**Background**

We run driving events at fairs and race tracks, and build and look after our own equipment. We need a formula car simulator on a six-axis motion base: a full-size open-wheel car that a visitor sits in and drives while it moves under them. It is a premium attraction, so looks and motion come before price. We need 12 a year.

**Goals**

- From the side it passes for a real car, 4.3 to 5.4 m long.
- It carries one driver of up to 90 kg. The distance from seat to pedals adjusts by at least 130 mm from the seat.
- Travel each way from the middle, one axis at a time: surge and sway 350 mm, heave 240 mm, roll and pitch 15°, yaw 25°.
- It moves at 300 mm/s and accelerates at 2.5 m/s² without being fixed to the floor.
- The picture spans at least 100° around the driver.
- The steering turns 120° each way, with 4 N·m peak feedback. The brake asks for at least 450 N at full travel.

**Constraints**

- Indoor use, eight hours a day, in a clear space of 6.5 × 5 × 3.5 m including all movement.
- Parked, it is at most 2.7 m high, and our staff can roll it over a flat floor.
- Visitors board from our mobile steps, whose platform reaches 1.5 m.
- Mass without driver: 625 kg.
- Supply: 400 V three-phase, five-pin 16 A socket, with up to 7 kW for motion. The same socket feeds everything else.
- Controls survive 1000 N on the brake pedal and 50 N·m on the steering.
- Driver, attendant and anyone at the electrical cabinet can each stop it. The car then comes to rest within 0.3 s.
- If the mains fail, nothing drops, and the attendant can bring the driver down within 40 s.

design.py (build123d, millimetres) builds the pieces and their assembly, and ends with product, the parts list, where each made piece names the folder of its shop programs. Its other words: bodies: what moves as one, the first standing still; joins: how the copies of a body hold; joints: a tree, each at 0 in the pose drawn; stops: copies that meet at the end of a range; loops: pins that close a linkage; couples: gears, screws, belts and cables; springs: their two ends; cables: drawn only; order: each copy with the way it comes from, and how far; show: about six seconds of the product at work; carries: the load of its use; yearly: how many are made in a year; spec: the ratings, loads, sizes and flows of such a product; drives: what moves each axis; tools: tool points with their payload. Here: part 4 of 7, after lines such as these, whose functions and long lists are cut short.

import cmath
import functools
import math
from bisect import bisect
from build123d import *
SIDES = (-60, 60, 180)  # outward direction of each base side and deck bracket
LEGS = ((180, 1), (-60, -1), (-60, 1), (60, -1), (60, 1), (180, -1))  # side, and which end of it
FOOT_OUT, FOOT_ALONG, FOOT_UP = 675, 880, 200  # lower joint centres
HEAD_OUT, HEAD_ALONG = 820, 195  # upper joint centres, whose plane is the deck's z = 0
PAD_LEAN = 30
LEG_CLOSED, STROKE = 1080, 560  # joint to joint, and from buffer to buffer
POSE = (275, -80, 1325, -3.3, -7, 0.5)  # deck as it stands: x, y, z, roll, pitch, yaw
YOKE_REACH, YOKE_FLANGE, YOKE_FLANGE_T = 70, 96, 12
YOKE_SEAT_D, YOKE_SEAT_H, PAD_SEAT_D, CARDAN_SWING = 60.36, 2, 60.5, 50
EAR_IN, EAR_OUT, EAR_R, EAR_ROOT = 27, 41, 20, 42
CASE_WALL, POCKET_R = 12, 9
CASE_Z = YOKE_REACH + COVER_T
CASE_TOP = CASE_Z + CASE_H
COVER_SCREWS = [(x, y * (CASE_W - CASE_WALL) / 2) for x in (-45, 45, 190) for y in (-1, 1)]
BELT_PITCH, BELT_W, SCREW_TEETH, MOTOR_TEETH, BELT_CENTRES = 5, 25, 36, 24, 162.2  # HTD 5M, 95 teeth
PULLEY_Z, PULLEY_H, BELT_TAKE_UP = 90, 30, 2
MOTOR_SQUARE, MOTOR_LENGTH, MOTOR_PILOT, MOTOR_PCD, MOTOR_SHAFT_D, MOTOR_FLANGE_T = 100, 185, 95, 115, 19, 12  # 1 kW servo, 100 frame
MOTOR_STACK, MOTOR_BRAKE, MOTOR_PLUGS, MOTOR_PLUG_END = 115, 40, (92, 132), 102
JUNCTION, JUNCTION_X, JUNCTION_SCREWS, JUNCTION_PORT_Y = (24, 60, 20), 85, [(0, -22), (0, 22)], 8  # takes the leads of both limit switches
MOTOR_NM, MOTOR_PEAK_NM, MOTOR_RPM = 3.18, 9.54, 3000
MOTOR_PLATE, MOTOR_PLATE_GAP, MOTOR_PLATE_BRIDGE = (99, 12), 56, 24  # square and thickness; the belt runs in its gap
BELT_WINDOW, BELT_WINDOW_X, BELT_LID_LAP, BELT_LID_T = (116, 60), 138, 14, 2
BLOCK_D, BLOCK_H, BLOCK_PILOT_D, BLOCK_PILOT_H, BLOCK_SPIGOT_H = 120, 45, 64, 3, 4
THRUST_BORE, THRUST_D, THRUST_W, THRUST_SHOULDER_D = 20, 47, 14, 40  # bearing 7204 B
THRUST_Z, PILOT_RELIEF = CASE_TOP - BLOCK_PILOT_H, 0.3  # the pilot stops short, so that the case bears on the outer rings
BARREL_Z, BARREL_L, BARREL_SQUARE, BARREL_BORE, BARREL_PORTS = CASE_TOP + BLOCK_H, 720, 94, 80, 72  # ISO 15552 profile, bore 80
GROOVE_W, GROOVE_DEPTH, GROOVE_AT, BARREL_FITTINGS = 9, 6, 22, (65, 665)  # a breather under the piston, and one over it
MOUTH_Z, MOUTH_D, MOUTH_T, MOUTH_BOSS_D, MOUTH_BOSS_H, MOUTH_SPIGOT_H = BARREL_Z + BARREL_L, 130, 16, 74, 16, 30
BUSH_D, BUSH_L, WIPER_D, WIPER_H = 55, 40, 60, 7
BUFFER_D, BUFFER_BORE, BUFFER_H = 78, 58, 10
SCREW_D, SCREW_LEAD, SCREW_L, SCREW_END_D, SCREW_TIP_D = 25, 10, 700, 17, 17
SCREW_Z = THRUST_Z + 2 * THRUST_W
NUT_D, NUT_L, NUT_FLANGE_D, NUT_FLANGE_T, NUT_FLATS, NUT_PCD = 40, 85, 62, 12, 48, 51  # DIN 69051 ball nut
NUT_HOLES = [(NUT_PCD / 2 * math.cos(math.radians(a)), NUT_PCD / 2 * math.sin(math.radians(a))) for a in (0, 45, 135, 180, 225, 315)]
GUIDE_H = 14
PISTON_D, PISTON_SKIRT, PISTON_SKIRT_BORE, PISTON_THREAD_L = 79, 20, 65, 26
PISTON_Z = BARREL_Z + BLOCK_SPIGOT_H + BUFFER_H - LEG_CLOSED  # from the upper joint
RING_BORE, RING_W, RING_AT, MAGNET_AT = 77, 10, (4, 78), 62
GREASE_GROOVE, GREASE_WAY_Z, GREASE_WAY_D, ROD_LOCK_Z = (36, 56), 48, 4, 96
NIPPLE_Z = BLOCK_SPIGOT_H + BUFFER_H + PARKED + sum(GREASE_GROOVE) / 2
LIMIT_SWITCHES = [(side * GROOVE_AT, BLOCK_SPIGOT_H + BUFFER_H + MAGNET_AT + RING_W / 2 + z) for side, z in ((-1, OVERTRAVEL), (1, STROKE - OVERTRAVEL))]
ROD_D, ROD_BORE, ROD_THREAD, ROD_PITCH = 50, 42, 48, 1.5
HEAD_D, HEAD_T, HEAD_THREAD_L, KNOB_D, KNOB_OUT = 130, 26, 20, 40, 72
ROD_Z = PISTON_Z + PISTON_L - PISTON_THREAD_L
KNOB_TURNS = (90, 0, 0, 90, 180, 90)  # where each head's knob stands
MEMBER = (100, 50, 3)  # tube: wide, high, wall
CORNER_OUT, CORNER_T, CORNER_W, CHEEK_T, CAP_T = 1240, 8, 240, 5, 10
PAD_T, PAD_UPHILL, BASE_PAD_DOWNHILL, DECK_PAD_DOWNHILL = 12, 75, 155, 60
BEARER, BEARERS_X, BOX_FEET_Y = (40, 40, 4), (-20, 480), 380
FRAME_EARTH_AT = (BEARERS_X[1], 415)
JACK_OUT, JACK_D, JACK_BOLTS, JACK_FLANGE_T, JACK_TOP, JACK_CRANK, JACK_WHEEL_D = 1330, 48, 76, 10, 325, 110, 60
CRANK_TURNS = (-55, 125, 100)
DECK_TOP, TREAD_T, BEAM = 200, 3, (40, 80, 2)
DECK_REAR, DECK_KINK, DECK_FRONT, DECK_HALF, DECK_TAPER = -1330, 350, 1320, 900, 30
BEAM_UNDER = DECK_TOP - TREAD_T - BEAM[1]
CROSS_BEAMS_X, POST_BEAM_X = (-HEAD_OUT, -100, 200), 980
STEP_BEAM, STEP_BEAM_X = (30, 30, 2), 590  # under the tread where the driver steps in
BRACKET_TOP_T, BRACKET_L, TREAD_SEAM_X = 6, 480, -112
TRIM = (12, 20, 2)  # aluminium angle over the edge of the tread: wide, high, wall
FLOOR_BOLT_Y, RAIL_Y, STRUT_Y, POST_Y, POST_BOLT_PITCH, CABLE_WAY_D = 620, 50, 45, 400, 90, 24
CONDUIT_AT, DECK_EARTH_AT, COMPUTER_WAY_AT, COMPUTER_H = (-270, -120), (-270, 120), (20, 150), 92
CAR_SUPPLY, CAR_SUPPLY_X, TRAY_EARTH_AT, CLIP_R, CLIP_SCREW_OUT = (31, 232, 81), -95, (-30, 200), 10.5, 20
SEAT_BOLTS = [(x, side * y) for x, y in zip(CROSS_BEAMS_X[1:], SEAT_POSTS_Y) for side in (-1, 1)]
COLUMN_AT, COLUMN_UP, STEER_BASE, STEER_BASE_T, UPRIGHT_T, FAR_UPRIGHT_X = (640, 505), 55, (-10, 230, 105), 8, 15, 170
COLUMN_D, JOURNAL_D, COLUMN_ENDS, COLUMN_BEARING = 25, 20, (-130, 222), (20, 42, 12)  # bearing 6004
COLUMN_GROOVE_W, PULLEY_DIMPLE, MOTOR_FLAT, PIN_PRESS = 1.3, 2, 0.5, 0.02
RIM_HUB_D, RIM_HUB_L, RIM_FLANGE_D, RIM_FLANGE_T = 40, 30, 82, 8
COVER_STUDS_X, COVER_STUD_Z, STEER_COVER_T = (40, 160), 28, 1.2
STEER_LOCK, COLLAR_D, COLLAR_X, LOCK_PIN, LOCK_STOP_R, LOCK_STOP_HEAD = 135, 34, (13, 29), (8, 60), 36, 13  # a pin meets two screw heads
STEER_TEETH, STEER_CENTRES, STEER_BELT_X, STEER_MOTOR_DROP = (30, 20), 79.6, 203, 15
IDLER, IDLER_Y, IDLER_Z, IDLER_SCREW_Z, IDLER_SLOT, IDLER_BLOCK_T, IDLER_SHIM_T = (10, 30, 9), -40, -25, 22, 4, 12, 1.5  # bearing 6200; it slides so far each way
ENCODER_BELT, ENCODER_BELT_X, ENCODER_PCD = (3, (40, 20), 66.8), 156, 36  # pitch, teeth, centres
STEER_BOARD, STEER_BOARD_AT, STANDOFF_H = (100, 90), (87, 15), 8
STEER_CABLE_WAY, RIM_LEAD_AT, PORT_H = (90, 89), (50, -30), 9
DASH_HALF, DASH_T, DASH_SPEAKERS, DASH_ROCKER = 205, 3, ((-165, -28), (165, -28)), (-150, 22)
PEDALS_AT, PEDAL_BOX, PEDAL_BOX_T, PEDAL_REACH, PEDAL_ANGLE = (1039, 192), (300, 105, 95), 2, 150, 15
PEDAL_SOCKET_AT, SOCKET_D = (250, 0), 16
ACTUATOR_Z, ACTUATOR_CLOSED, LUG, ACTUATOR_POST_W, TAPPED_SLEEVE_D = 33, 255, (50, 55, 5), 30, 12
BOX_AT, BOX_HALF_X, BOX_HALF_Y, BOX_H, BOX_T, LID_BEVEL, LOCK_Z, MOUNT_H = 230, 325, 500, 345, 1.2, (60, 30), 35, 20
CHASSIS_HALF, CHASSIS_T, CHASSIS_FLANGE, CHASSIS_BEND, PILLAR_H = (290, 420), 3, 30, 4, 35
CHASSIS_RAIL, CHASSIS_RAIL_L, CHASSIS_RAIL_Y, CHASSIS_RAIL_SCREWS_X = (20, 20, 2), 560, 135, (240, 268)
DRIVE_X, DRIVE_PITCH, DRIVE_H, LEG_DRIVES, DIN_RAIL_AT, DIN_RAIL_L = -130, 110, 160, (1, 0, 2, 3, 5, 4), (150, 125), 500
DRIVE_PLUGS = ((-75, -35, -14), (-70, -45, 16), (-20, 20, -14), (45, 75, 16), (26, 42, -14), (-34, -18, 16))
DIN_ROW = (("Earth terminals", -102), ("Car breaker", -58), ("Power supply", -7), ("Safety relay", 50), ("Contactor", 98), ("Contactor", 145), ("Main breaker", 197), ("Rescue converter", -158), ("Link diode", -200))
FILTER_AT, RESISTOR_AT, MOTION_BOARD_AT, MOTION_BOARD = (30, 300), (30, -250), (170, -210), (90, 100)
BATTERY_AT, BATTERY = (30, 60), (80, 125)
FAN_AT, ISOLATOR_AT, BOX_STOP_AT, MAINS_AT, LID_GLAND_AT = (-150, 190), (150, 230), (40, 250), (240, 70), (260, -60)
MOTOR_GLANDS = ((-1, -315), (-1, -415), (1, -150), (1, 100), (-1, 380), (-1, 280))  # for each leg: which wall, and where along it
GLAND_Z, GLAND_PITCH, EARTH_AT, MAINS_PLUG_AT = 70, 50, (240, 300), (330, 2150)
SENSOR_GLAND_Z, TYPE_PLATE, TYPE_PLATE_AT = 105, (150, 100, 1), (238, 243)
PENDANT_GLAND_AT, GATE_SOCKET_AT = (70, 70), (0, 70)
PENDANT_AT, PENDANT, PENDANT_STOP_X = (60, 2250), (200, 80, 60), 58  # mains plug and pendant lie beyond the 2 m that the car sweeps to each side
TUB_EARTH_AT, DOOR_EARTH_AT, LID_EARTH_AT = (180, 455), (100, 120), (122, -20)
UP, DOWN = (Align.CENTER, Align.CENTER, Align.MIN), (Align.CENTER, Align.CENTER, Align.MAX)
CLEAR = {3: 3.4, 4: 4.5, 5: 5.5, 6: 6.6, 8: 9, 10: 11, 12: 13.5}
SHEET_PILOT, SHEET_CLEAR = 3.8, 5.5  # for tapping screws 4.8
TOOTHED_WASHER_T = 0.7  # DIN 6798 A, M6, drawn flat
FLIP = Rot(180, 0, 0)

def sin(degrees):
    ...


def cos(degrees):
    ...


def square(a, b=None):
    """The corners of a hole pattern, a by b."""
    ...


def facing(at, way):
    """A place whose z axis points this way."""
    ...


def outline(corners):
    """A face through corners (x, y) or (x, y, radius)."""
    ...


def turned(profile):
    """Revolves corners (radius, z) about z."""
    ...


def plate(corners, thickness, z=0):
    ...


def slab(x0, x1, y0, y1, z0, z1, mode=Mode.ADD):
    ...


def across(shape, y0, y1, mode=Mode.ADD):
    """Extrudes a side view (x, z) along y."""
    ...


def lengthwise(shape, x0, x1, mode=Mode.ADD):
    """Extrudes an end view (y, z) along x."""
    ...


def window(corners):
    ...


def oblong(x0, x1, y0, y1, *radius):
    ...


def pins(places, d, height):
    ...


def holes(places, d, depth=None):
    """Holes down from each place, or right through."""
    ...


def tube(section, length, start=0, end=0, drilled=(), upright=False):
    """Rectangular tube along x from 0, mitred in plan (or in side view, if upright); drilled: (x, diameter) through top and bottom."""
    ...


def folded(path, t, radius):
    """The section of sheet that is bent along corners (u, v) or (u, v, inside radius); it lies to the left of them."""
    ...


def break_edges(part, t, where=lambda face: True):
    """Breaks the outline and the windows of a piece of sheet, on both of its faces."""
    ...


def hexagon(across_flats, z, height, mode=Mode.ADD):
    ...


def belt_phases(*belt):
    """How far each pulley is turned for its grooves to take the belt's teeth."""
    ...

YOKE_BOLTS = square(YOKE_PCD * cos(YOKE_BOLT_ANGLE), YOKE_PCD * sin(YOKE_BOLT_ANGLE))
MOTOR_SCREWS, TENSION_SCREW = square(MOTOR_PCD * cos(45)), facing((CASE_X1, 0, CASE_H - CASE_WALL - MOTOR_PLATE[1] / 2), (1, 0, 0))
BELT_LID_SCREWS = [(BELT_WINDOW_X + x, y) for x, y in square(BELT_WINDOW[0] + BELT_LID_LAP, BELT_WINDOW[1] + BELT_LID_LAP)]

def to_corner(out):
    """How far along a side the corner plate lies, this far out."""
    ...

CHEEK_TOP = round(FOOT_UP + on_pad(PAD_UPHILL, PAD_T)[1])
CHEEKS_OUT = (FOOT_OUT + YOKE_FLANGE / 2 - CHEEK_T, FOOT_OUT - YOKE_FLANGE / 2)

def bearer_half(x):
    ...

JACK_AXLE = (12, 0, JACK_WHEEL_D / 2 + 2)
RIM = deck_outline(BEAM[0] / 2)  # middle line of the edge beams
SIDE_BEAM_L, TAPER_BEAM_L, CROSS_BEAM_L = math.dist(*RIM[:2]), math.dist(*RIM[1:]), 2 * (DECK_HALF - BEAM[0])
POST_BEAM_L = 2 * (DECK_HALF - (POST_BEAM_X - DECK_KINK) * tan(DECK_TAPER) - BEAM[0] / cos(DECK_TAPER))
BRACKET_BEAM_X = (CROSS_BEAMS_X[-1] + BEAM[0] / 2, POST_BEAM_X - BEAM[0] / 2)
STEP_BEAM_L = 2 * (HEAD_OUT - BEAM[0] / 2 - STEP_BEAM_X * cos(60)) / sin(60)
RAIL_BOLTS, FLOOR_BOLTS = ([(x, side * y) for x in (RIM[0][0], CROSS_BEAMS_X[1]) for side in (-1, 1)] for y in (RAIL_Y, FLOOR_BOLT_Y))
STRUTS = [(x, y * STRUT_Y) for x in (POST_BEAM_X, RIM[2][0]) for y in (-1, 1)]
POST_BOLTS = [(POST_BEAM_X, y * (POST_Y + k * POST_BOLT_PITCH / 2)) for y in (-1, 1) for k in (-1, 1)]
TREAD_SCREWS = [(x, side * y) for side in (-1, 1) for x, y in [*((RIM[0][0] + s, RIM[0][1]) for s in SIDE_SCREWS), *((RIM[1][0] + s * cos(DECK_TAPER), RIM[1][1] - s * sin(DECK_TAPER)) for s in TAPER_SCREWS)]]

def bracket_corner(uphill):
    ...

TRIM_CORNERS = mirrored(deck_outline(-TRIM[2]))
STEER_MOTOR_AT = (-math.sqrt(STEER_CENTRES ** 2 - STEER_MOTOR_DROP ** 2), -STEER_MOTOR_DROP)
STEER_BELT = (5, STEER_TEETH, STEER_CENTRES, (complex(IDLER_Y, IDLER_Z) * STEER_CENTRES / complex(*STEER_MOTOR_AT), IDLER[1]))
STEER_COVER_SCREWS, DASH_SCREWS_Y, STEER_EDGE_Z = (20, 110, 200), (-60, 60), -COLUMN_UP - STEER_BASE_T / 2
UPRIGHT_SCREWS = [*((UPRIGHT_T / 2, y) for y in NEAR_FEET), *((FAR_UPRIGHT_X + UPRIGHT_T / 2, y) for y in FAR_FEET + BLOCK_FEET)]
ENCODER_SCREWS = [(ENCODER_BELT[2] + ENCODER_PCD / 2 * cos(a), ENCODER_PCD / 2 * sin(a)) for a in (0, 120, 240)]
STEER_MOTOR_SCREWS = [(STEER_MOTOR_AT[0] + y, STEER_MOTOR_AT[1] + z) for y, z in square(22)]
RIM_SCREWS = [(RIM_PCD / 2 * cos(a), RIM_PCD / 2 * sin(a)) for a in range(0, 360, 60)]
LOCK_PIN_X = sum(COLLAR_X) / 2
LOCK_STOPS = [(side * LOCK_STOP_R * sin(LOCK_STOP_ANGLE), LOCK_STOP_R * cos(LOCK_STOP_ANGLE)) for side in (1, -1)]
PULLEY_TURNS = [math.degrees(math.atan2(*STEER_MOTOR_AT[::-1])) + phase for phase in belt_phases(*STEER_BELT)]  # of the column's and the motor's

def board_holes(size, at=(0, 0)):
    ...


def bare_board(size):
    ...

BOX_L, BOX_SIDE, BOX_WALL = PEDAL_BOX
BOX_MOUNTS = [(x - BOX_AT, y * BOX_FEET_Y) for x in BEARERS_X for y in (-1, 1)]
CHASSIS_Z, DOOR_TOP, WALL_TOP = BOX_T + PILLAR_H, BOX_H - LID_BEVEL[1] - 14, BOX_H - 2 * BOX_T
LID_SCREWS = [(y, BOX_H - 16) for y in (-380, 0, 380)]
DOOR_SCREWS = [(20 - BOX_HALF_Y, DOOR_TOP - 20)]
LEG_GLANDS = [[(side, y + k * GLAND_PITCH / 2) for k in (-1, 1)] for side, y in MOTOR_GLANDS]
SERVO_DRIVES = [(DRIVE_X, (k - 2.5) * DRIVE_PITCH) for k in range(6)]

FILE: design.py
CHASSIS_SCREWS = [(x + k * 93, y) for x, y in (*SERVO_DRIVES,) for k in (-1, 1)] + [(x, y + k * 93) for x, y in (FILTER_AT, RESISTOR_AT, BATTERY_AT) for k in (-1, 1)]
DIN_RAIL_SCREWS = [(DIN_RAIL_AT[0], DIN_RAIL_AT[1] + k * (DIN_RAIL_L / 2 - 15)) for k in (-1, 1)]
CHASSIS_RAIL_SCREWS = [at for x in CHASSIS_RAIL_SCREWS_X for at in square(2 * x, 2 * CHASSIS_RAIL_Y)]
FAN_SCREWS = [(FAN_AT[0] + x, FAN_AT[1] + z) for x, z in square(105)]


def wall_holes(places, d):
    """Through the side wall that each (side, y, z) names."""
    holes([facing((side * (BOX_HALF_X + 5), y, z), (side, 0, 0)) for side, y, z in places], d, 10)


def on_both(places):
    return [(side, y, z) for side in (-1, 1) for y, z in places]


def make_box_tub(deburred=True):
    hx, hy, t, (run, drop) = BOX_HALF_X, BOX_HALF_Y, BOX_T, LID_BEVEL
    with BuildPart() as part:
        across(folded([(-hx, WALL_TOP), (-hx, 0), (hx, 0), (hx, WALL_TOP)], t, t), 3 * t - hy, hy - t)
        for side in (-1, 1):
            lengthwise(outline([(side * hy, WALL_TOP - drop), (side * (hy - run), WALL_TOP), (side * hy, WALL_TOP)]), -hx, hx, Mode.SUBTRACT)
        lengthwise(folded([(t - hy, 22), (t - hy, 0), (20 - hy, 0)], t, t), 4 * t - hx, hx - 4 * t)  # the sill for the lock
        holes(BOX_MOUNTS, CLEAR[8])
        holes([TUB_EARTH_AT], CLEAR[6])
        wall_holes(on_both(LID_SCREWS + DOOR_SCREWS), SHEET_PILOT)
        wall_holes([(side, y, GLAND_Z) for pair in LEG_GLANDS for side, y in pair], 20.5)
        wall_holes([(side, y, SENSOR_GLAND_Z) for side, y in MOTOR_GLANDS], 12.5)
        for z in range(120, 260, 14):  # air comes in here
            lengthwise(outline(oblong(-200, -40, z, z + 5, 2)), -hx, t - hx, Mode.SUBTRACT)
        if deburred:  # all but its front end, which lies under the door
            break_edges(part, t, lambda face: face.center().Y > 4 * t - hy or face.normal_at().Z > 0.5)
    return part.part


def make_box_back(deburred=True):
    with BuildPart() as part:
        plate(oblong(-BOX_HALF_X, BOX_HALF_X, 0, DOOR_TOP), BOX_T)
        holes([ISOLATOR_AT, BOX_STOP_AT], 22.5)
        holes([MAINS_AT, PENDANT_GLAND_AT], 20.5)
        holes([GATE_SOCKET_AT], SOCKET_D + 0.3)
        holes(FAN_SCREWS, CLEAR[4])
        for z in range(-48, 49, 8):
            half = round(math.sqrt(57 ** 2 - z * z))
            window(oblong(FAN_AT[0] - half, FAN_AT[0] + half, FAN_AT[1] + z - 2.5, FAN_AT[1] + z + 2.5, 2))
        if deburred:
            break_edges(part, BOX_T)
    return part.part


def make_box_door(deburred=True):
    hx, hy, t = BOX_HALF_X + BOX_T, BOX_HALF_Y, BOX_T
    with BuildPart() as part:
        extrude(folded([(-hx, 35 - hy), (-hx, -hy), (hx, -hy), (hx, 35 - hy)], t, t), DOOR_TOP, dir=(0, 0, 1))
        wall_holes(on_both(DOOR_SCREWS), SHEET_CLEAR)
        holes([facing((0, -hy, LOCK_Z), (0, -1, 0))], 19.5, t)
        holes([facing((DOOR_EARTH_AT[0], -hy, DOOR_EARTH_AT[1]), (0, -1, 0))], 6, t)
        if deburred:
            break_edges(part, BOX_T)
    return part.part


def make_type_plate():
    w, h, t = TYPE_PLATE
    with BuildPart() as part:
        plate(oblong(-w / 2, w / 2, -h / 2, h / 2, 3), t)
    return part.part


def make_box_lid(deburred=True):
    hx, hy, t, (run, drop) = BOX_HALF_X + BOX_T, BOX_HALF_Y, BOX_T, LID_BEVEL
    with BuildPart() as part:
        lengthwise(folded([(hy, DOOR_TOP + 1), (hy, BOX_H - drop), (hy - run, BOX_H), (run - hy, BOX_H), (-hy, BOX_H - drop), (-hy, DOOR_TOP + 1)], t, t), 2 * t - hx, hx - 2 * t)
        across(folded([(hx, BOX_H - 28), (hx, BOX_H), (-hx, BOX_H), (-hx, BOX_H - 28)], t, t), run + 10 - hy, hy - run - 10)
        wall_holes(on_both(LID_SCREWS), SHEET_CLEAR)
        holes([(*LID_GLAND_AT, BOX_H)], 32.5, t)
        holes([(*LID_EARTH_AT, BOX_H)], 6, t)
        if deburred:
            break_edges(part, BOX_T)
    return part.part


def make_chassis_plate():
    """A tray with its four edges folded down; two rails under it take the load to the long edges."""
    (hx, hy), t = CHASSIS_HALF, CHASSIS_T
    section, relief = lambda half: folded([(half, t - CHASSIS_FLANGE), (half, t), (-half, t), (-half, t - CHASSIS_FLANGE)], t, CHASSIS_BEND), t + CHASSIS_BEND
    with BuildPart() as part:
        across(section(hx), relief - hy, hy - relief)
        lengthwise(section(hy), relief - hx, hx - relief)
        holes(BOX_MOUNTS, CLEAR[8])
        holes(CHASSIS_SCREWS + DIN_RAIL_SCREWS, SHEET_PILOT)
        holes(CHASSIS_RAIL_SCREWS, SHEET_CLEAR)
        holes(board_holes(MOTION_BOARD, MOTION_BOARD_AT), 3)
        holes([EARTH_AT], CLEAR[6])
    return part.part


def make_chassis_rail():
    with BuildPart() as part:
        add(tube(CHASSIS_RAIL, CHASSIS_RAIL_L))
        holes([(CHASSIS_RAIL_L / 2 + x, 0, CHASSIS_RAIL[1] / 2) for x, y in CHASSIS_RAIL_SCREWS if y > 0], SHEET_PILOT, CHASSIS_RAIL[1] / 2)
    return part.part


def make_chassis_pillar():
    with BuildPart() as part:
        hexagon(13, 0, PILLAR_H)
        Hole(4)
    return part.part


def make_motion_board():
    return bare_board(MOTION_BOARD)


def make_box_mount():
    with BuildPart() as part:
        turned([(0, -12), (4, -12), (4, 0), (15, 0), (15, 2), (13.5, MOUNT_H / 2), (15, MOUNT_H - 2), (15, MOUNT_H), (4, MOUNT_H), (4, MOUNT_H + 22), (0, MOUNT_H + 22)])
    return part.part


def flanged_case(width, height):
    """A case 170 long, with a screw lug at each end."""
    plate(oblong(-85, 85, -width / 2, width / 2, 3), height)
    plate(oblong(-100, 100, -width / 2 + 4, width / 2 - 4, 4), 2)
    holes([(-93, 0), (93, 0)], SHEET_CLEAR)


def make_servo_drive():
    with BuildPart() as part:
        flanged_case(64, DRIVE_H)
        for y in range(-24, 25, 8):  # heat sink
            slab(-85, 85, y - 2.5, y + 2.5, 5, 45, Mode.SUBTRACT)
        for x0, x1, y in DRIVE_PLUGS:
            slab(x0, x1, y - 8, y + 8, DRIVE_H, DRIVE_H + 14)
    return part.part


def make_mains_filter():
    with BuildPart() as part:
        flanged_case(50, 70)
    return part.part


def make_battery_unit():
    with BuildPart() as part:
        flanged_case(*BATTERY)
    return part.part


def make_pendant_switch():
    """The attendant's station: a seat for the stop button, the key that resets the safety relay, and the button that parks the deck."""
    length, width, height = PENDANT
    with BuildPart() as part:
        plate(oblong(-length / 2, length / 2, -width / 2, width / 2, 10), height)
        fillet(part.faces().sort_by(Axis.Z)[-1].edges(), 4)
        holes([(PENDANT_STOP_X, 0, height)], 22, 16)
        pins([(0, 0, height), (-PENDANT_STOP_X, 0, height)], 30, 12)
        slab(-1, 1, -10, 10, height + 12, height + 32)
        pins([(-PENDANT_STOP_X, 0, height + 12)], 22, 3)
        pins([facing((-length / 2, 0, height / 3), (-1, 0, 0))], 22, 24)
    return part.part


def make_braking_resistor():
    with BuildPart() as part:
        flanged_case(60, 30)
        for y in range(-20, 21, 10):
            slab(-85, 85, y - 2, y + 2, 26, 30, Mode.SUBTRACT)
    return part.part


def make_din_rail():
    with BuildPart() as part:  # EN 60715, 35 x 7.5
        across(outline([(-17.5, 7.5), (-17.5, 6.5), (-13.5, 6.5), (-13.5, 0), (13.5, 0), (13.5, 6.5), (17.5, 6.5), (17.5, 7.5), (12.5, 7.5), (12.5, 1), (-12.5, 1), (-12.5, 7.5)]), -DIN_RAIL_L / 2, DIN_RAIL_L / 2)
        holes([(0, y - DIN_RAIL_AT[1]) for _, y in DIN_RAIL_SCREWS], SHEET_CLEAR)
    return part.part


def terminal_count(width):
    return max(round(width / 15), 2)


def din_unit(width, length, height):
    """A device that is clipped on the rail, with a row of terminals on each shoulder."""
    half = [(17.5, 7.5), (17.5, 6.5), (16.9, 6.5), (16.9, 6), (18.5, 3), (length / 2, 3), (length / 2, height - 22), (22, height - 22), (22, height)]
    with BuildPart() as part:
        across(outline([*half, *((-x, z) for x, z in reversed(half))]), -width / 2, width / 2)
        count = terminal_count(width)
        holes([(side * (length / 2 - 9), width * ((k + 0.5) / count - 0.5), height - 22) for k in range(count) for side in (-1, 1)], 6, 6)
    return part.part


def make_mains_plug():
    with BuildPart() as part:  # IEC 60309, 16 A, five pins
        turned([(0, 0), (14, 0), (16, 22), (27, 34), (30, 88), (36, 90), (36, 98), (28, 98), (28, 135), (25.5, 135), (25.5, 100), (0, 100)])
        pins([(14 * cos(a), 14 * sin(a), 100) for a in range(0, 360, 72)], 5, 30)
    return part.part


def make_fan():
    with BuildPart() as part:
        plate(oblong(-60, 60, -60, 60, 6), 25)
        Hole(57)
        Cylinder(24, 25, align=UP)
        with PolarLocations(40, 7):
            with Locations(Pos(0, 0, 12.5) * Rot(40, 0, 0)):
                Box(38, 24, 1.5)
        holes(square(105), CLEAR[4])
    return part.part

# ================================================================ Where each copy sits, and the order in which it is put there
PLACES, BODIES, JOINS, JOINTS, LOOPS, COUPLES, STOPS, DRIVES, CABLES, SPRINGS, ORDER = {}, {"frame": []}, [], [], [], [], [], [], [], [], []
X, Y, Z = Vector(1, 0, 0), Vector(0, 1, 0), Vector(0, 0, 1)


def point(place, *at):
    return [round(v, 4) for v in (place * Pos(*at)).position]


def way(place, direction):
    return [round(v, 7) for v in (place * Pos(direction)).position - place.position]


def fit(piece, body, *places):
    """Adds copies of a piece to a body, and gives their names."""
    known = PLACES.setdefault(piece, [])
    names = [f"{piece}-{len(known) + k + 1}" for k in range(len(places))]
    known.extend(places)
    BODIES.setdefault(body, []).extend(names)
    return names


class Bench:
    """A list of assembly steps, with places and directions in one frame."""

    def __init__(self, frame, body, steps=None):
        self.frame, self.body, self.steps = frame, body, [] if steps is None else steps

    def on(self, frame, body=None):
        return Bench(frame, body or self.body, self.steps)

    def fit(self, piece, *places):
        return fit(piece, self.body, *(self.frame * (p if isinstance(p, Location) else Pos(*p)) for p in places or [Pos()]))

    def step(self, names, direction=Z, travel=100, **how):
        self.steps.append({"put": names, **(how or {"from": way(self.frame, direction), "travel": travel})})
        return names

    def put(self, piece, place=Pos(), direction=Z, travel=100, **how):
        return self.step(self.fit(piece, place), direction, travel, **how)[0]

    def each(self, piece, places, travel, sign=1, then=()):
        """Screws, nuts and the like, which come along their own axis; then: the moves that lead on from there to the open."""
        names, ways = self.fit(piece, *places), {}
        for name, place in zip(names, PLACES[piece][-len(names):]):
            ways.setdefault(tuple(round(v, 6) for v in way(place, Z * sign)), []).append(name)
        for direction, group in ways.items():
            path = [[v * travel for v in direction], *(way(self.frame, move) for move in then)]
            self.steps.append({"put": group, **({"path": path} if then else {"from": list(direction), "travel": travel})})
        return names

    def take(self, name, other, direction=Z, travel=300):
        """What another bench has built aside."""
        self.steps.append({"group": name, "steps": other.steps})
        self.step([f"@{name}"], direction, travel)

    def joint(self, name, kind, on, at, axis, **more):
        JOINTS.append({"name": name, "type": kind, "on": on, "moves": self.body, "at": point(self.frame, *at), "axis": way(self.frame, axis), **more})


def join(kind, name, *others):
    JOINS.extend([name, other, kind] for other in others)


def in_panel(bench, head, behind, place, thickness):
    """The head goes in from the side that the place's z points to."""
    bench.each(head, [place], 40)
    bench.each(behind, [place * Pos(0, 0, -thickness) * FLIP], 20)


def level(x, y, z):
    """A place on a side wall, with its z outward and its x forward."""
    return Location(Plane((x, y, z), x_dir=X, z_dir=Y * y))


def bolted(bench, bolt, nut, places, grip, travel, then=(), bolt_too=False):
    bench.each(bolt, places, travel, then=then * bolt_too)
    bench.each(nut, [(p if isinstance(p, Location) else Pos(*p)) * Pos(0, 0, -grip) * FLIP for p in places], 22, then=then)


def earth_bolt(bench, place, thickness):
    """On a patch that is masked from the coat, with a toothed washer on each face of the sheet."""
    bench.each("Toothed washer", [place, place * Pos(0, 0, -thickness) * FLIP], 20)
    bolted(bench, "Earth screw", "Small nut", [place * Pos(0, 0, TOOTHED_WASHER_T)], thickness + 2 * TOOTHED_WASHER_T, 25)


def deck_at(x, y, z, roll, pitch, yaw):
    return Pos(x, y, z) * Rot(0, 0, yaw) * Rot(0, pitch, 0) * Rot(roll, 0, 0)


DECK = deck_at(*POSE)
CAR = DECK * Pos(0, 0, DECK_TOP)
FEET = [Rot(0, 0, side) * Pos(FOOT_OUT, end * FOOT_ALONG, FOOT_UP) * Rot(end * PAD_LEAN, 0, 0) for side, end in LEGS]
HEADS = [Rot(0, 0, side) * Pos(HEAD_OUT, end * HEAD_ALONG, 0) * Rot(180 + end * PAD_LEAN, 0, 0) for side, end in LEGS]
STAND_UP = Rot(0, 90, 0) * Rot(0, 0, 90)  # a flat piece's x, y and z along y, z and x


def leg_lengths(*pose):
    return [((deck_at(*pose) * head).position - foot.position).length for foot, head in zip(FEET, HEADS)]


LENGTHS = leg_lengths(*POSE)
floor = Bench(Pos(), "frame", ORDER)


def weld_base():
    members = {side: floor.on(Rot(0, 0, side)).put("Base member", Pos(FOOT_OUT, to_corner(FOOT_OUT), MEMBER[1] / 2) * Rot(0, 0, -90)) for side in SIDES[:1]}
    plates, cheeks = {}, {corner: [] for corner in (0, 120, 240)}
    for before, side in zip(SIDES, (*SIDES[1:], None)):
        corner = before + 60
        plates[corner] = floor.on(Rot(0, 0, corner)).put("Corner plate", Pos(CORNER_OUT, 0, 0) * STAND_UP)
        if side:
            members[side] = floor.on(Rot(0, 0, side)).put("Base member", Pos(FOOT_OUT, to_corner(FOOT_OUT), MEMBER[1] / 2) * Rot(0, 0, -90))
        join("weld", plates[corner], members[before], members[side or SIDES[0]])
        join("weld", floor.on(Rot(0, 0, corner)).put("Anchor lug"), members[before], members[side or SIDES[0]])
    for piece, x in zip(("Long bearer", "Short bearer"), BEARERS_X):
        join("weld", floor.put(piece, Pos(x, -bearer_half(x), MEMBER[1] - BEARER[1] / 2) * Rot(0, 0, 90)), members[-60], members[60])
    for piece, z in (("Toothed washer", 0), ("Frame earth screw", TOOTHED_WASHER_T)):
        floor.each(piece, [(*FRAME_EARTH_AT, MEMBER[1] + z)], 20)
    for (side, end), foot in zip(LEGS, FEET):
        corner, bench, pair = (side + 60 * end) % 360, floor.on(Rot(0, 0, side)), []
        for piece, out in zip(("Inner cheek", "Outer cheek"), CHEEKS_OUT[::-1]):
            pair.append(bench.put(piece, Pos(out + CHEEK_T * (end < 0), 0, 0) * Rot(0, 0, 90 - 90 * end) * STAND_UP))
            join("weld", pair[-1], members[side])
        join("weld", floor.on(foot).put("Base pad", Pos(0, 0, -YOKE_REACH - PAD_T) * Rot(0, 0, 90 - 90 * end)), *pair)
        cheeks[corner] += pair
    for corner in cheeks:
        join("weld", floor.on(Rot(0, 0, corner)).put("Corner cap", Pos(0, 0, CHEEK_TOP)), plates[corner], *cheeks[corner])
    for corner, turn in zip(cheeks, CRANK_TURNS):
        jack = floor.on(Rot(0, 0, corner) * Pos(JACK_OUT, 0, 0))
        jack.step(jack.fit("Jack tube") + jack.fit("Jack leg") + jack.fit("Jack wheel", Pos(*JACK_AXLE) * Rot(90, 0, 0)) + jack.fit("Jack crank", Rot(0, 0, turn))
                  + jack.fit("Jack knob", Rot(0, 0, turn) * Pos(JACK_CRANK, 0, 0)), X)
        jack.each("Jack screw", [(0, y * JACK_BOLTS / 2, CHEEK_TOP + CAP_T) for y in (-1, 1)], 25)


def yoke_bolts(bench, yoke, outward=True):
    """They come in from the side, beside the ears."""
    for side in (-1, 1):
        names = bench.on(yoke).fit("Yoke bolt", *((x, y, YOKE_FLANGE_T - YOKE_REACH) for x, y in YOKE_BOLTS if y * side > 0))
        bench.step(names, path=[way(yoke, move) for move in ((Z * 25.5, Y * side * 70, X * 600) if outward else (Z * 25.5, Y * side * 250))])


def cardan_joint(bench, fixed, fixed_body, moving, cross_body):
    """Both yokes with their cups, and the cross between them; it is bolted to the leg by the moving one."""
    a, b = Vector(way(fixed, X)), Vector(way(moving, X))
    names = fit("Cross", cross_body, Location(Plane(fixed.position, x_dir=a, z_dir=a.cross(b))))
    for place, body in ((fixed, fixed_body), (moving, bench.body)):
        names += fit("Yoke", body, place) + fit("Needle cups", body, place)
    bench.on(moving).step(names, Z, 40)
    yoke_bolts(bench, moving, False)
    return names


def swing(yoke, other, sign):
    """The range of a cardan joint about this yoke's ears, from the angle at which it stands."""
    ears = Vector(way(other, X))
    bent = sign * math.degrees(math.atan(ears.dot(Vector(way(yoke, Z))) / ears.dot(Vector(way(yoke, Y)))))
    return [round(-CARDAN_SWING - bent), round(CARDAN_SWING - bent)]


BARRELS, MOTORS, JUNCTIONS = [], [], []


def build_leg(n):
    (side, end), foot, head, length = LEGS[n - 1], FEET[n - 1], DECK * HEADS[n - 1], LENGTHS[n - 1]
    along = (head.position - foot.position).normalized()
    low, high = (Location(Plane(yoke.position, x_dir=Vector(way(yoke, X)).cross(along) * end, z_dir=along)) for yoke in (foot, head))
    phases = belt_phases(BELT_PITCH, (SCREW_TEETH, MOTOR_TEETH), BELT_CENTRES)
    barrel = Bench(low, f"barrel {n}")
    screw, rod = barrel.on(low * Rot(0, 0, phases[0]), f"screw {n}"), barrel.on(high, f"rod {n}")
    outboard = Rot(0, 0, 90 - 90 * end)  # +y of this frame points away from the base

    # screw, bearings and block
    spindle = screw.put("Ball screw")
    block = barrel.put("Bearing block", Pos(0, 0, CASE_TOP), -Z, 120)
    barrel.put("Thrust shim", Pos(0, 0, SCREW_Z), -Z, 90)
    for z in (THRUST_Z + THRUST_W, THRUST_Z):
        outer, inner = barrel.step(barrel.fit("Thrust bearing outer ring", (0, 0, z)) + screw.fit("Thrust bearing inner ring", (0, 0, z)), -Z, 90)
        join("press", outer, block)
        join("press", inner, spindle)
    screw.put("Lock nut", Pos(0, 0, THRUST_Z - 10), -Z, 60)
    low_buffer = barrel.put("Buffer", Pos(0, 0, BARREL_Z + BLOCK_SPIGOT_H), Z, 720)
    join("glue", low_buffer, block)

    # nut, piston and rod
    carrier = Bench(high * Pos(0, 0, PISTON_Z), rod.body)
    piston = carrier.put("Piston")
    nut = carrier.put("Ball nut", Pos(0, 0, PISTON_SKIRT), -Z, 110)
    carrier.each("Nut screw", [Pos(x, y, PISTON_SKIRT - NUT_FLANGE_T) * FLIP for x, y in NUT_HOLES], 60)
    for piece, z in (("Guide ring", RING_AT[0]), ("Guide ring", RING_AT[1]), ("Magnet band", MAGNET_AT)):
        join("snap", carrier.put(piece, Pos(0, 0, z + 0.1), in_place="opened"), piston)
    rod.take(f"piston {n}", carrier, Z, 750)
    screw.put("Tip guide", Pos(0, 0, SCREW_Z + SCREW_L), Z, 30)
    screw.put("Circlip", Pos(0, 0, SCREW_Z + SCREW_L + GUIDE_H), Z, 15)
    tube_rod = rod.put("Rod", Pos(0, 0, ROD_Z), Z, 520)
    rod.each("Long set screw", [facing((0, ROD_THREAD / 2 + 12, PISTON_Z + ROD_LOCK_Z), Y)], 25)

    # barrel and mouth
    tube_name = barrel.put("Barrel", Pos(0, 0, BARREL_Z) * outboard, Z, length)
    mouth = Bench(low * Pos(0, 0, MOUTH_Z), barrel.body)
    flange = mouth.put("Mouth flange")
    join("press", mouth.put("Rod bush", Pos(0, 0, -MOUTH_SPIGOT_H), -Z, 50), flange)
    join("press", mouth.put("Rod wiper", Pos(0, 0, MOUTH_T + MOUTH_BOSS_H - WIPER_H), Z, 20), flange)
    top_buffer = mouth.put("Buffer", Pos(0, 0, -MOUTH_SPIGOT_H - BUFFER_H), -Z, 20)
    join("glue", top_buffer, flange)
    barrel.take(f"mouth {n}", mouth, Z, length - MOUTH_Z)
    barrel.each("Mouth screw", [(x, y, MOUTH_Z + MOUTH_T) for x, y in square(BARREL_PORTS)], 40)
    quarter = KNOB_TURNS[n - 1] % 180
    crown = rod.on(high * Pos(0, 0, -YOKE_REACH - HEAD_T) * Rot(0, 0, KNOB_TURNS[n - 1] - quarter))
    join("glue", crown.put("Rod head", Pos(), Z, 40), tube_rod)  # screwed home with a thread locker
    crown.each("Knob stud", [Rot(0, 0, quarter) * facing((KNOB_OUT + 18, 0, HEAD_THREAD_L / 2), X)], 50)
    crown.each("Ball knob", [Rot(0, 0, quarter) * facing((KNOB_OUT, 0, HEAD_THREAD_L / 2), X)], 30)
    wall = barrel.on(low * Pos(0, 0, BARREL_Z) * outboard)
    wall.each("Breather", [facing((0, BARREL_SQUARE / 2, z), Y) for z in BARREL_FITTINGS], 15)
    wall.each("Grease nipple", [facing((0, -BARREL_SQUARE / 2, NIPPLE_Z), -Y)], 15)
    for x, z in LIMIT_SWITCHES:
        join("clamp", wall.each("Limit switch", [Pos(x, GROOVE_DEPTH - BARREL_SQUARE / 2, z) * Rot(90, 0, 0)], 20)[0], tube_name)

    # belt drive
    barrel.put("Belt case", Pos(0, 0, CASE_Z), -Z, 70)
    barrel.each("Barrel screw", [Pos(x, y, CASE_TOP - CASE_WALL) * FLIP for x, y in square(BARREL_PORTS)], 85)
    join("press", screw.put("Pulley key", Pos(SCREW_END_D / 2 - 3, 0, PULLEY_Z + PULLEY_H / 2) * Rot(0, 90, 0), X, 10), spindle)
    wheel = screw.put("Screw pulley", Pos(0, 0, PULLEY_Z), -Z, 50)
    screw.put("Circlip", Pos(0, 0, PULLEY_Z - 1), -Z, 15)
    seat = low * Pos(BELT_CENTRES, 0, CASE_TOP)
    motor = Bench(seat * outboard * Rot(0, 0, 180), barrel.body)
    rotor = motor.on(seat * Rot(0, 0, phases[1]), f"rotor {n}")
    stator, shaft = motor.step(motor.fit("Servo motor") + rotor.fit("Servo rotor") + motor.fit("Servo brake") + motor.fit("Servo encoder"))[:2]
    pinion = rotor.put("Motor pulley", Pos(0, 0, PULLEY_Z - CASE_TOP), -Z, 50)
    rotor.each("Pulley set screw", [facing((0, MOTOR_SHAFT_D / 2 + 6, PULLEY_Z - CASE_TOP + PULLEY_H + 5), Y)], 15)
    barrel.take(f"motor {n}", motor, Z, 80)
    belt = barrel.put("Leg belt", Pos(0, 0, PULLEY_Z + PULLEY_H / 2), in_place="wound")  # an endless belt, laid over with the motor slid in
    motor = barrel.on(motor.frame)
    barrel.put("Motor plate", Pos(BELT_CENTRES, 0, CASE_TOP - CASE_WALL - MOTOR_PLATE[1]), -Z, 50)
    barrel.each("Tension screw", [Pos(0, 0, CASE_Z) * TENSION_SCREW], 35)
    motor.each("Motor screw", [(x, y, MOTOR_FLANGE_T) for x, y in MOTOR_SCREWS], 200)
    for piece, z in zip(("Motor plug", "Encoder plug"), MOTOR_PLUGS):
        motor.each(piece, [facing((0, 54, z), Y)], 25)
    junction = barrel.on(low * Pos(JUNCTION_X, 0, CASE_TOP) * outboard * Rot(0, 0, 180))
    junction.put("Sensor junction", Pos(), Y, 150)
    junction.each("Junction screw", [(x, y, JUNCTION[2]) for x, y in JUNCTION_SCREWS], 200)
    junction.each("Sensor plug", [facing((0, JUNCTION[1] / 2, JUNCTION[2] / 2), Y)], 40)
    barrel.put("Case cover", Pos(0, 0, YOKE_REACH), -Z, 30)
    barrel.each("Cover screw", [Pos(x, y, YOKE_REACH) * FLIP for x, y in COVER_SCREWS], 35)
    barrel.put("Belt lid", Pos(0, 0, YOKE_REACH - BELT_LID_T), -Z, 20)
    barrel.each("Panel screw", [Pos(x, y, YOKE_REACH - BELT_LID_T) * FLIP for x, y in BELT_LID_SCREWS], 20)

    # joints at both ends, and onto the base
    cardan_joint(barrel, foot, "frame", low * FLIP, f"lower cross {n}")
    upper = cardan_joint(rod, head, "deck", high, f"upper cross {n}")
    floor.on(foot).take(f"leg {n}", barrel, Z, 100)
    yoke_bolts(floor, foot)

    here = (0, 0, 0)
    floor.on(foot, f"lower cross {n}").joint(f"foot lean {n}", "hinge", "frame", here, X, range=swing(foot, low, 1))
    barrel.joint(f"foot sway {n}", "hinge", f"lower cross {n}", here, X, range=swing(low, foot, -1))
    # The rod could turn right round in its barrel; the two cardan joints keep it within this range
    rod.joint(f"leg {n}", "turn-slide", barrel.body, (0, 0, PISTON_Z), Z, range={"slide": [LEG_CLOSED - length, LEG_CLOSED + STROKE - length], "turn": [-45, 45]})
    rod.on(high, f"upper cross {n}").joint(f"head sway {n}", "hinge", rod.body, here, X, range=swing(high, head, 1))
    if n == 1:
        floor.on(head, "deck").joint("head lean 1", "hinge", "upper cross 1", here, X, range=swing(head, high, -1))
    else:
        LOOPS.extend({"between": [f"upper cross {n}", "deck"], "at": point(head, ear * (EAR_IN + 3), 0, 0), "axis": way(head, X)} for ear in (-1, 1))  # one at each needle cup
    screw.joint(f"screw {n}", "hinge", barrel.body, (0, 0, THRUST_Z + THRUST_W), Z)
    rotor.joint(f"motor {n}", "hinge", barrel.body, here, Z)
    COUPLES.append({"follows": f"screw {n}", "drive": f"leg {n}.slide", "ratio": -360 / SCREW_LEAD, "between": [spindle, nut], "unit": True})
    COUPLES.append({"follows": f"motor {n}", "drive": f"screw {n}", "between": [pinion, wheel], "belt": belt})
    STOPS.extend({"joint": f"leg {n}.slide", "at": at - length, "between": [piston, buffer]} for at, buffer in ((LEG_CLOSED, low_buffer), (LEG_CLOSED + STROKE, top_buffer)))
    thrust = SCREW_TEETH / MOTOR_TEETH * math.tau * 0.9 * 1000 / SCREW_LEAD  # N for each N m of the motor
    DRIVES.append({"joint": f"leg {n}.slide", "by": [stator, shaft], "rated": round(MOTOR_NM * thrust), "peak": round(MOTOR_PEAK_NM * thrust),
                   "speed": round(MOTOR_RPM / 60 * MOTOR_TEETH / SCREW_TEETH * SCREW_LEAD), "brake": True})
    BARRELS.append(wall.frame)
    MOTORS.append(motor.frame)
    JUNCTIONS.append(junction.frame)


def weld_deck():
    deck = Bench(DECK * Pos(0, 0, BEAM_UNDER + BEAM[1] / 2), "deck")
    rear = deck.put("Rear beam", Pos(RIM[0][0], -RIM[0][1]) * Rot(0, 0, 90))
    sides = [deck.put("Side beam", turn * Pos(*RIM[0])) for turn in (FLIP, Pos())]
    tapers = [deck.put("Taper beam", turn * Pos(*RIM[1]) * Rot(0, 0, -DECK_TAPER)) for turn in (FLIP, Pos())]
    front = deck.put("Front beam", Pos(*RIM[2]) * Rot(0, 0, -90))
    crosses = [deck.put("Cross beam", Pos(x, -CROSS_BEAM_L / 2) * Rot(0, 0, 90)) for x in CROSS_BEAMS_X]
    posts = deck.put("Post beam", Pos(POST_BEAM_X, -POST_BEAM_L / 2) * Rot(0, 0, 90))
    start = (BRACKET_BEAM_X[0], (HEAD_OUT - BRACKET_BEAM_X[0] * cos(60)) / sin(60))
    under = [deck.put("Bracket beam", turn * Pos(*start) * Rot(0, 0, -30)) for turn in (FLIP, Pos())]
    for side, taper, beam in zip(sides, tapers, under):
        join("weld", side, rear, taper, *crosses)
        join("weld", taper, front, posts)
        join("weld", beam, crosses[-1], posts)
    join("weld", deck.put("Step beam", Pos(STEP_BEAM_X, -STEP_BEAM_L / 2, (BEAM[1] - STEP_BEAM[1]) / 2) * Rot(0, 0, 90)), *under)
    for side, beam in zip(SIDES, (*under, crosses[0])):
        bracket = deck.on(DECK * Rot(0, 0, side) * Pos(HEAD_OUT, 0, 0))
        top = bracket.put("Bracket top", Pos(0, 0, BEAM_UNDER - BRACKET_TOP_T), -Z)
        cheeks = [bracket.put("Bracket cheek", Pos(x, 0, 0) * STAND_UP, -Z) for x in (-YOKE_FLANGE / 2, YOKE_FLANGE / 2 - CHEEK_T)]
        join("weld", top, beam, *cheeks)
        join("weld", bracket.put("Bracket sole", Pos(0, 0, bracket_corner(DECK_PAD_DOWNHILL)[1] - CHEEK_T), -Z), *cheeks)
        for head, (leg_side, end) in zip(HEADS, LEGS):
            if leg_side == side:
                join("weld", deck.on(DECK * head).put("Deck pad", Pos(0, 0, -YOKE_REACH - PAD_T) * Rot(0, 0, 90 + 90 * end)), *cheeks)
    carriers = dict(zip((RIM[0][0], *CROSS_BEAMS_X[1:], POST_BEAM_X, RIM[2][0]), (rear, *crosses[1:], posts, front)))
    for x, y in RAIL_BOLTS + FLOOR_BOLTS + STRUTS + POST_BOLTS + SEAT_BOLTS:
        join("weld", deck.put("Beam sleeve", Pos(x, y, -BEAM[1] / 2)), carriers[x])
    deck.each("Tube grommet", [Pos(POST_BEAM_X, side * POST_Y) * wall * Pos(0, 0, -BEAM[1] / 2) for side in (-1, 1) for wall in (Pos(), FLIP)], 20, -1)
    top = deck.on(CAR)
    for piece in ("Rear tread", "Front tread"):
        top.put(piece, Pos(0, 0, -TREAD_T))
    top.each("Tread screw", TREAD_SCREWS, 20)
    for piece, k, beam in zip(("Side trim", "Side trim", "Taper trim", "Taper trim"), (4, 0, 3, 1), (*sides, *tapers)):
        (x0, y0), (x1, y1) = TRIM_CORNERS[k:k + 2]
        join("glue", top.put(piece, Pos(x0, y0, TRIM[2]) * Rot(0, 0, math.degrees(math.atan2(y1 - y0, x1 - x0))) * FLIP), beam)
    top.each("Large grommet", [Pos(*COMPUTER_WAY_AT) * FLIP], 20, -1)
    in_panel(top, "Conduit gland", "Conduit nut", Pos(*CONDUIT_AT, -TREAD_T) * FLIP, TREAD_T)
    earth_bolt(top, Pos(*DECK_EARTH_AT, -TREAD_T) * FLIP, TREAD_T)
    for side in (-1, 1):
        clip = top.on(CAR * Pos(CROSS_BEAMS_X[-1], side * POST_Y, -TREAD_T - BEAM[1]) * Rot(0, 0, 90 - 90 * side))
        clip.put("Cable clip", Pos(), -Z, 30)
        clip.each("Sheet screw", [Pos(0, CLIP_SCREW_OUT, -2) * FLIP], 20)
    return deck


# ---- Control box
BOX = Pos(BOX_AT, 0, MEMBER[1] + MOUNT_H)
BOX_BACK = BOX * Pos(0, BOX_HALF_Y, 0) * Rot(90, 0, 0)  # z points into the box
CHASSIS = BOX * Pos(0, 0, CHASSIS_Z + CHASSIS_T)
PENDANT_PLACE = Pos(*PENDANT_AT) * Rot(0, 0, 90)


def mount_board(bench, board, size, at):
    bench.each("Standoff", board_holes(size, at), 15)
    bench.put(board, Pos(*at, STANDOFF_H))
    bench.each("Board screw", [(x, y, STANDOFF_H + 1.6) for x, y in board_holes(size, at)], 15)


def wall_places(places, out=0):
    return [facing((side * (BOX_HALF_X + out), y, z), X * side) for side, y, z in places]


def earth_stud(bench, sheet, place):
    join("press", bench.each("Earth stud", [place], 25, -1)[0], sheet)
    bench.each("Small washer", [place * Pos(0, 0, BOX_T)], 20)
    bench.each("Small nut", [place * Pos(0, 0, BOX_T + 1.6)], 20)

def build_control_box():
    floor.on(BOX).each("Box mount", [(x, y, -MOUNT_H) for x, y in BOX_MOUNTS], 30)
    shell = Bench(BOX, "frame")
    join("weld", shell.put("Box tub"), shell.on(BOX_BACK).put("Box back", Pos(), -Z))
    for place in wall_places([(side, y, GLAND_Z) for pair in LEG_GLANDS for side, y in pair]):
        in_panel(shell, "Cable gland", "Gland nut", place, BOX_T)
    for place in wall_places([(side, y, SENSOR_GLAND_Z) for side, y in MOTOR_GLANDS]):
        in_panel(shell, "Small gland", "Small gland nut", place, BOX_T)
    earth_bolt(shell, Pos(*TUB_EARTH_AT) * FLIP, BOX_T)
    back = shell.on(BOX_BACK)
    for head, behind, at in (("Cable gland", "Gland nut", MAINS_AT), ("Cable gland", "Gland nut", PENDANT_GLAND_AT), ("Panel socket", "Socket nut", GATE_SOCKET_AT),
                             ("Isolator knob", "Isolator", ISOLATOR_AT), ("Stop button", "Contact block", BOX_STOP_AT)):
        in_panel(back, head, behind, Pos(*at) * FLIP, BOX_T)
    back.each("Gate plug", [Pos(*GATE_SOCKET_AT, -2) * FLIP * Rot(0, 0, 90)], 15)
    back.put("Fan", Pos(*FAN_AT, BOX_T), Z, 40)
    bolted(back, "Fan screw", "Fan nut", [Pos(*at) * FLIP for at in FAN_SCREWS], BOX_T + 25, 45)
    floor.take("box", shell, Z, 60)
    floor.on(BOX).each("Chassis pillar", [(x, y, BOX_T) for x, y in BOX_MOUNTS], 400)

    chassis = Bench(CHASSIS, "frame")
    chassis.put("Chassis plate", Pos(0, 0, -CHASSIS_T))
    chassis.step(chassis.fit("Chassis rail", *((-CHASSIS_RAIL_L / 2, side * CHASSIS_RAIL_Y, -CHASSIS_T - CHASSIS_RAIL[1] / 2) for side in (-1, 1))), -Z)
    chassis.each("Sheet screw", CHASSIS_RAIL_SCREWS, 20)
    chassis.step(chassis.fit("Servo drive", *SERVO_DRIVES))
    chassis.put("Mains filter", Pos(*FILTER_AT) * Rot(0, 0, 90))
    chassis.put("Braking resistor", Pos(*RESISTOR_AT) * Rot(0, 0, 90))
    chassis.put("Battery unit", Pos(*BATTERY_AT) * Rot(0, 0, 90))
    chassis.each("Sheet screw", [(x, y, 2) for x, y in CHASSIS_SCREWS], 200)
    rail = chassis.put("Din rail", Pos(*DIN_RAIL_AT))
    chassis.each("Sheet screw", [(x, y, 1) for x, y in DIN_RAIL_SCREWS], 30)
    for piece, along in DIN_ROW:
        join("snap", chassis.put(piece, Pos(*DIN_RAIL_AT) * Pos(0, along), Z, 30), rail)
    mount_board(chassis, "Motion board", MOTION_BOARD, MOTION_BOARD_AT)
    earth_bolt(chassis, Pos(*EARTH_AT, -CHASSIS_T) * FLIP, CHASSIS_T)
    floor.take("chassis", chassis, Z, 400)
    box = floor.on(BOX)
    box.each("Chassis screw", [(x, y, CHASSIS_Z + CHASSIS_T) for x, y in BOX_MOUNTS], 400)

    door = Bench(BOX, "frame")
    leaf = door.put("Box door")
    earth_stud(door, leaf, facing((DOOR_EARTH_AT[0], -BOX_HALF_Y, DOOR_EARTH_AT[1]), Y))
    join("glue", door.put("Type plate", Pos(TYPE_PLATE_AT[0], -BOX_HALF_Y, TYPE_PLATE_AT[1]) * Rot(90, 0, 0), -Y, 20), leaf)
    lock = Pos(0, -BOX_HALF_Y, LOCK_Z) * Rot(90, 0, 0)
    door.each("Lock barrel", [lock], 30)
    door.each("Lock cam", [lock * Pos(0, 0, -BOX_T) * Rot(0, 180, 0)], 30)
    floor.take("door", door, Z, 350)
    lid = Bench(BOX, "frame")
    earth_stud(lid, lid.put("Box lid"), Pos(*LID_EARTH_AT, BOX_H) * FLIP)
    in_panel(lid, "Conduit gland", "Conduit nut", Pos(*LID_GLAND_AT, BOX_H), BOX_T)
    floor.take("lid", lid, Z, 80)
    box.each("Sheet screw", wall_places(on_both(LID_SCREWS + DOOR_SCREWS), BOX_T), 25)
    floor.put("Mains plug", facing((*MAINS_PLUG_AT, 36), -X))
    station = floor.on(PENDANT_PLACE)
    station.put("Pendant switch")
    station.each("Stop button", [(PENDANT_STOP_X, 0, PENDANT[2])], 30)


# ---- Steering unit
COLUMN = CAR * Pos(COLUMN_AT[0], 0, COLUMN_AT[1])
DASH = COLUMN * Pos(STEER_BASE[0] - DASH_T, 0, 0) * STAND_UP


def fit_pulley(bench, frame, belt, k, piece, bore, height, side, travel, sunk=0):
    """The pulley on the column (k = 0) or its partner (k = 1); its set screw reaches so far into the shaft."""
    wheel = bench.on(frame * Pos(k * belt[2], 0, -height / 2) * Rot(0, 0, belt_phases(*belt)[k]))
    name = wheel.put(piece, Pos(), Z * side, travel)
    screw, length = ("Column set screw", 8) if sunk > 1 else ("Hub set screw", 6)
    wheel.each(screw, [facing((0, bore / 2 - sunk + length, height + 4), Y)], 15)
    return name


def fit_speakers(bench, places, thickness):
    """Behind a panel that lies on z = 0, sounding through it."""
    bench.each("Speaker", [Pos(*at) for at in places], 70, -1)
    bench.each("Speaker screw", [(x + k * 23, y + k * 23, thickness) for x, y in places for k in (-1, 1)], 20)


def build_steering():
    fixed = Bench(COLUMN, "deck")
    column, drive, count = (fixed.on(COLUMN, body) for body in ("steering", "steering motor", "steering encoder"))
    far, face = COLUMN * Pos(FAR_UPRIGHT_X, 0, 0) * STAND_UP, COLUMN * Pos(FAR_UPRIGHT_X + UPRIGHT_T, 0, 0) * STAND_UP
    near = COLUMN * Pos(UPRIGHT_T, 0, 0) * STAND_UP * Rot(0, 180, 0)
    drive_belt = COLUMN * Location(Plane((STEER_BELT_X, 0, 0), x_dir=(0, *STEER_MOTOR_AT), z_dir=X))
    count_belt = COLUMN * Location(Plane((ENCODER_BELT_X, 0, 0), x_dir=Y, z_dir=-X))

    shaft = column.put("Steering shaft", STAND_UP)
    pin = column.put("Lock pin", Pos(LOCK_PIN_X, 0, -COLLAR_D / 2), Z, 45)
    join("press", pin, shaft)
    large = fit_pulley(column, count_belt, ENCODER_BELT, 0, "Column count pulley", COLUMN_D, 9, -1, 90)
    for piece, frame, travel in (("Near upright", near, 160), ("Far upright", far, 70)):
        upright = fixed.on(frame).put(piece, Pos(), Z, travel)
        at = Pos(0, 0, UPRIGHT_T - COLUMN_BEARING[2])
        outer, inner = fixed.on(frame).step(fixed.on(frame).fit("Column bearing outer ring", at) + column.on(frame).fit("Column bearing inner ring", at), Z, travel)
        join("press", outer, upright)
        join("press", inner, shaft)
        column.on(frame).put("Column circlip", Pos(0, 0, UPRIGHT_T + 0.05), in_place="opened")
        if frame is near:
            stops = fixed.on(near).each("Stop screw", [Pos(*p) * FLIP for p in LOCK_STOPS], 45)
            STOPS.extend({"joint": "steering", "at": side * STEER_LOCK, "between": [pin, stop]} for side, stop in zip((1, -1), stops))
    at = Pos(ENCODER_BELT[2], 0) * FLIP
    fixed.on(face).step(fixed.on(face).fit("Encoder", at) + count.on(face).fit("Encoder shaft", at), Z, 60)
    fixed.on(far).each("Face screw", [Pos(*p) * FLIP for p in ENCODER_SCREWS], 160)
    small = fit_pulley(count, count_belt, ENCODER_BELT, 1, "Encoder pulley", 6, 9, 1, 30)
    COUPLES.append({"follows": "steering encoder", "drive": "steering", "between": [small, large], "belt": fixed.on(count_belt).put("Encoder belt", in_place="wound")})

    base = Bench(COLUMN * Pos(0, 0, -COLUMN_UP), "deck")
    base.put("Steering base", Pos(0, 0, -STEER_BASE_T))
    mount_board(base, "Steering board", STEER_BOARD, STEER_BOARD_AT)
    fixed.take("steering base", base, -Z, 60)
    fixed.on(far).put("Motor block", Pos(), Y)
    fixed.each("Upright screw", [Pos(x, y, -COLUMN_UP - STEER_BASE_T) * FLIP for x, y in UPRIGHT_SCREWS], 30)
    at = Pos(*STEER_MOTOR_AT)
    motor = fixed.on(far).step(fixed.on(far).fit("Gear motor", at) + drive.on(far).fit("Gear motor shaft", at * Rot(0, 0, PULLEY_TURNS[1])), -Z, 70)
    fixed.on(face).each("Face screw", STEER_MOTOR_SCREWS, 30)
    large = fit_pulley(column, drive_belt, STEER_BELT, 0, "Column pulley", JOURNAL_D, 13, 1, 40, PULLEY_DIMPLE)
    small = fit_pulley(drive, drive_belt, STEER_BELT, 1, "Gear motor pulley", 8, 13, 1, 40, MOTOR_FLAT)
    idler = fixed.on(face)
    idler.put("Idler block", Pos(), Z, 50)
    for piece, z in (("Small washer", 0), ("Idler clamp screw", 1.6)):
        idler.each(piece, [(IDLER_Y, IDLER_SCREW_Z, IDLER_BLOCK_T + z)], 35)
    idler.each("Idler spacer", [(IDLER_Y, IDLER_Z, IDLER_BLOCK_T)], 40)
    idler.each("Idler", [(IDLER_Y, IDLER_Z, IDLER_BLOCK_T + IDLER_SHIM_T)], 40)
    idler.each("Idler screw", [(IDLER_Y, IDLER_Z, IDLER_BLOCK_T + IDLER_SHIM_T + IDLER[2])], 40)
    COUPLES.append({"follows": "steering motor", "drive": "steering", "between": [small, large], "belt": fixed.on(drive_belt).put("Steering belt", in_place="wound")})

    cover = Bench(COLUMN, "deck")
    studs = [level(x, side * STEER_BASE[2], COVER_STUD_Z) for x in COVER_STUDS_X for side in (-1, 1)]
    join("press", cover.put("Steering cover"), *cover.each("Cover stud", studs, 20, -1))
    cover.each("Wing nut", [stud * Pos(0, 0, STEER_COVER_T) for stud in studs], 20)
    fixed.take("steering cover", cover, Z, 120)
    fixed.each("Panel screw", [facing((x, side * (STEER_BASE[2] + STEER_COVER_T), STEER_EDGE_Z), Y * side) for x in STEER_COVER_SCREWS for side in (-1, 1)], 20)
    dash = Bench(DASH, "deck")
    dash.put("Dash panel")
    dash.each("Small grommet", [RIM_LEAD_AT], 15, -1)
    dash.each("Speaker", [Pos(*at, DASH_T) * Rot(0, 180, 0) * Rot(0, 0, 90) for at in DASH_SPEAKERS], 70, -1)
    dash.each("Speaker screw", [Pos(x + k * 23, y + k * 23) * FLIP for x, y in DASH_SPEAKERS for k in (-1, 1)], 20)
    in_panel(dash, "Pedal switch", "Contact block", Pos(*DASH_ROCKER) * FLIP * Rot(0, 0, 90), DASH_T)
    fixed.take("dash", dash, -X, 200)
    fixed.on(DASH).each("Panel screw", [Pos(y, STEER_EDGE_Z) * FLIP for y in DASH_SCREWS_Y], 20)
    rim = Bench(COLUMN * Location(Plane((COLUMN_ENDS[0], 0, 0), x_dir=Z, z_dir=-X)), "steering")
    hub = rim.put("Rim hub")
    rim.put("Steering rim", Pos(), Z, 50)
    rim.each("Rim screw", [Pos(x, y) * FLIP for x, y in RIM_SCREWS], 25)
    end = column.on(rim.frame)
    end.take("rim", rim, Z, 50)
    join("press", end.put("Hub pin", facing((-RIM_HUB_D / 2, 0, -RIM_HUB_L / 2), X), X, 50), hub, shaft)

    column.joint("steering", "hinge", "deck", (0, 0, 0), X, range=[-STEER_LOCK, STEER_LOCK])
    drive.joint("steering motor", "hinge", "deck", (FAR_UPRIGHT_X, *STEER_MOTOR_AT), X)
    count.joint("steering encoder", "hinge", "deck", (FAR_UPRIGHT_X + UPRIGHT_T, ENCODER_BELT[2], 0), X)
    DRIVES.append({"joint": "steering", "by": motor, "rated": 1.5, "peak": 4.5, "speed": 1600})
    return fixed


# ---- Pedal unit
PEDALS = CAR * Pos(PEDALS_AT[0], 0, PEDALS_AT[1])
ACTUATOR = PEDALS * Pos(BOX_L + LUG[0] - 12 + ACTUATOR_CLOSED, 0, ACTUATOR_Z)
SIDEWAYS = Rot(90, 0, 0)  # a flat piece's y along z, and its thickness toward -y
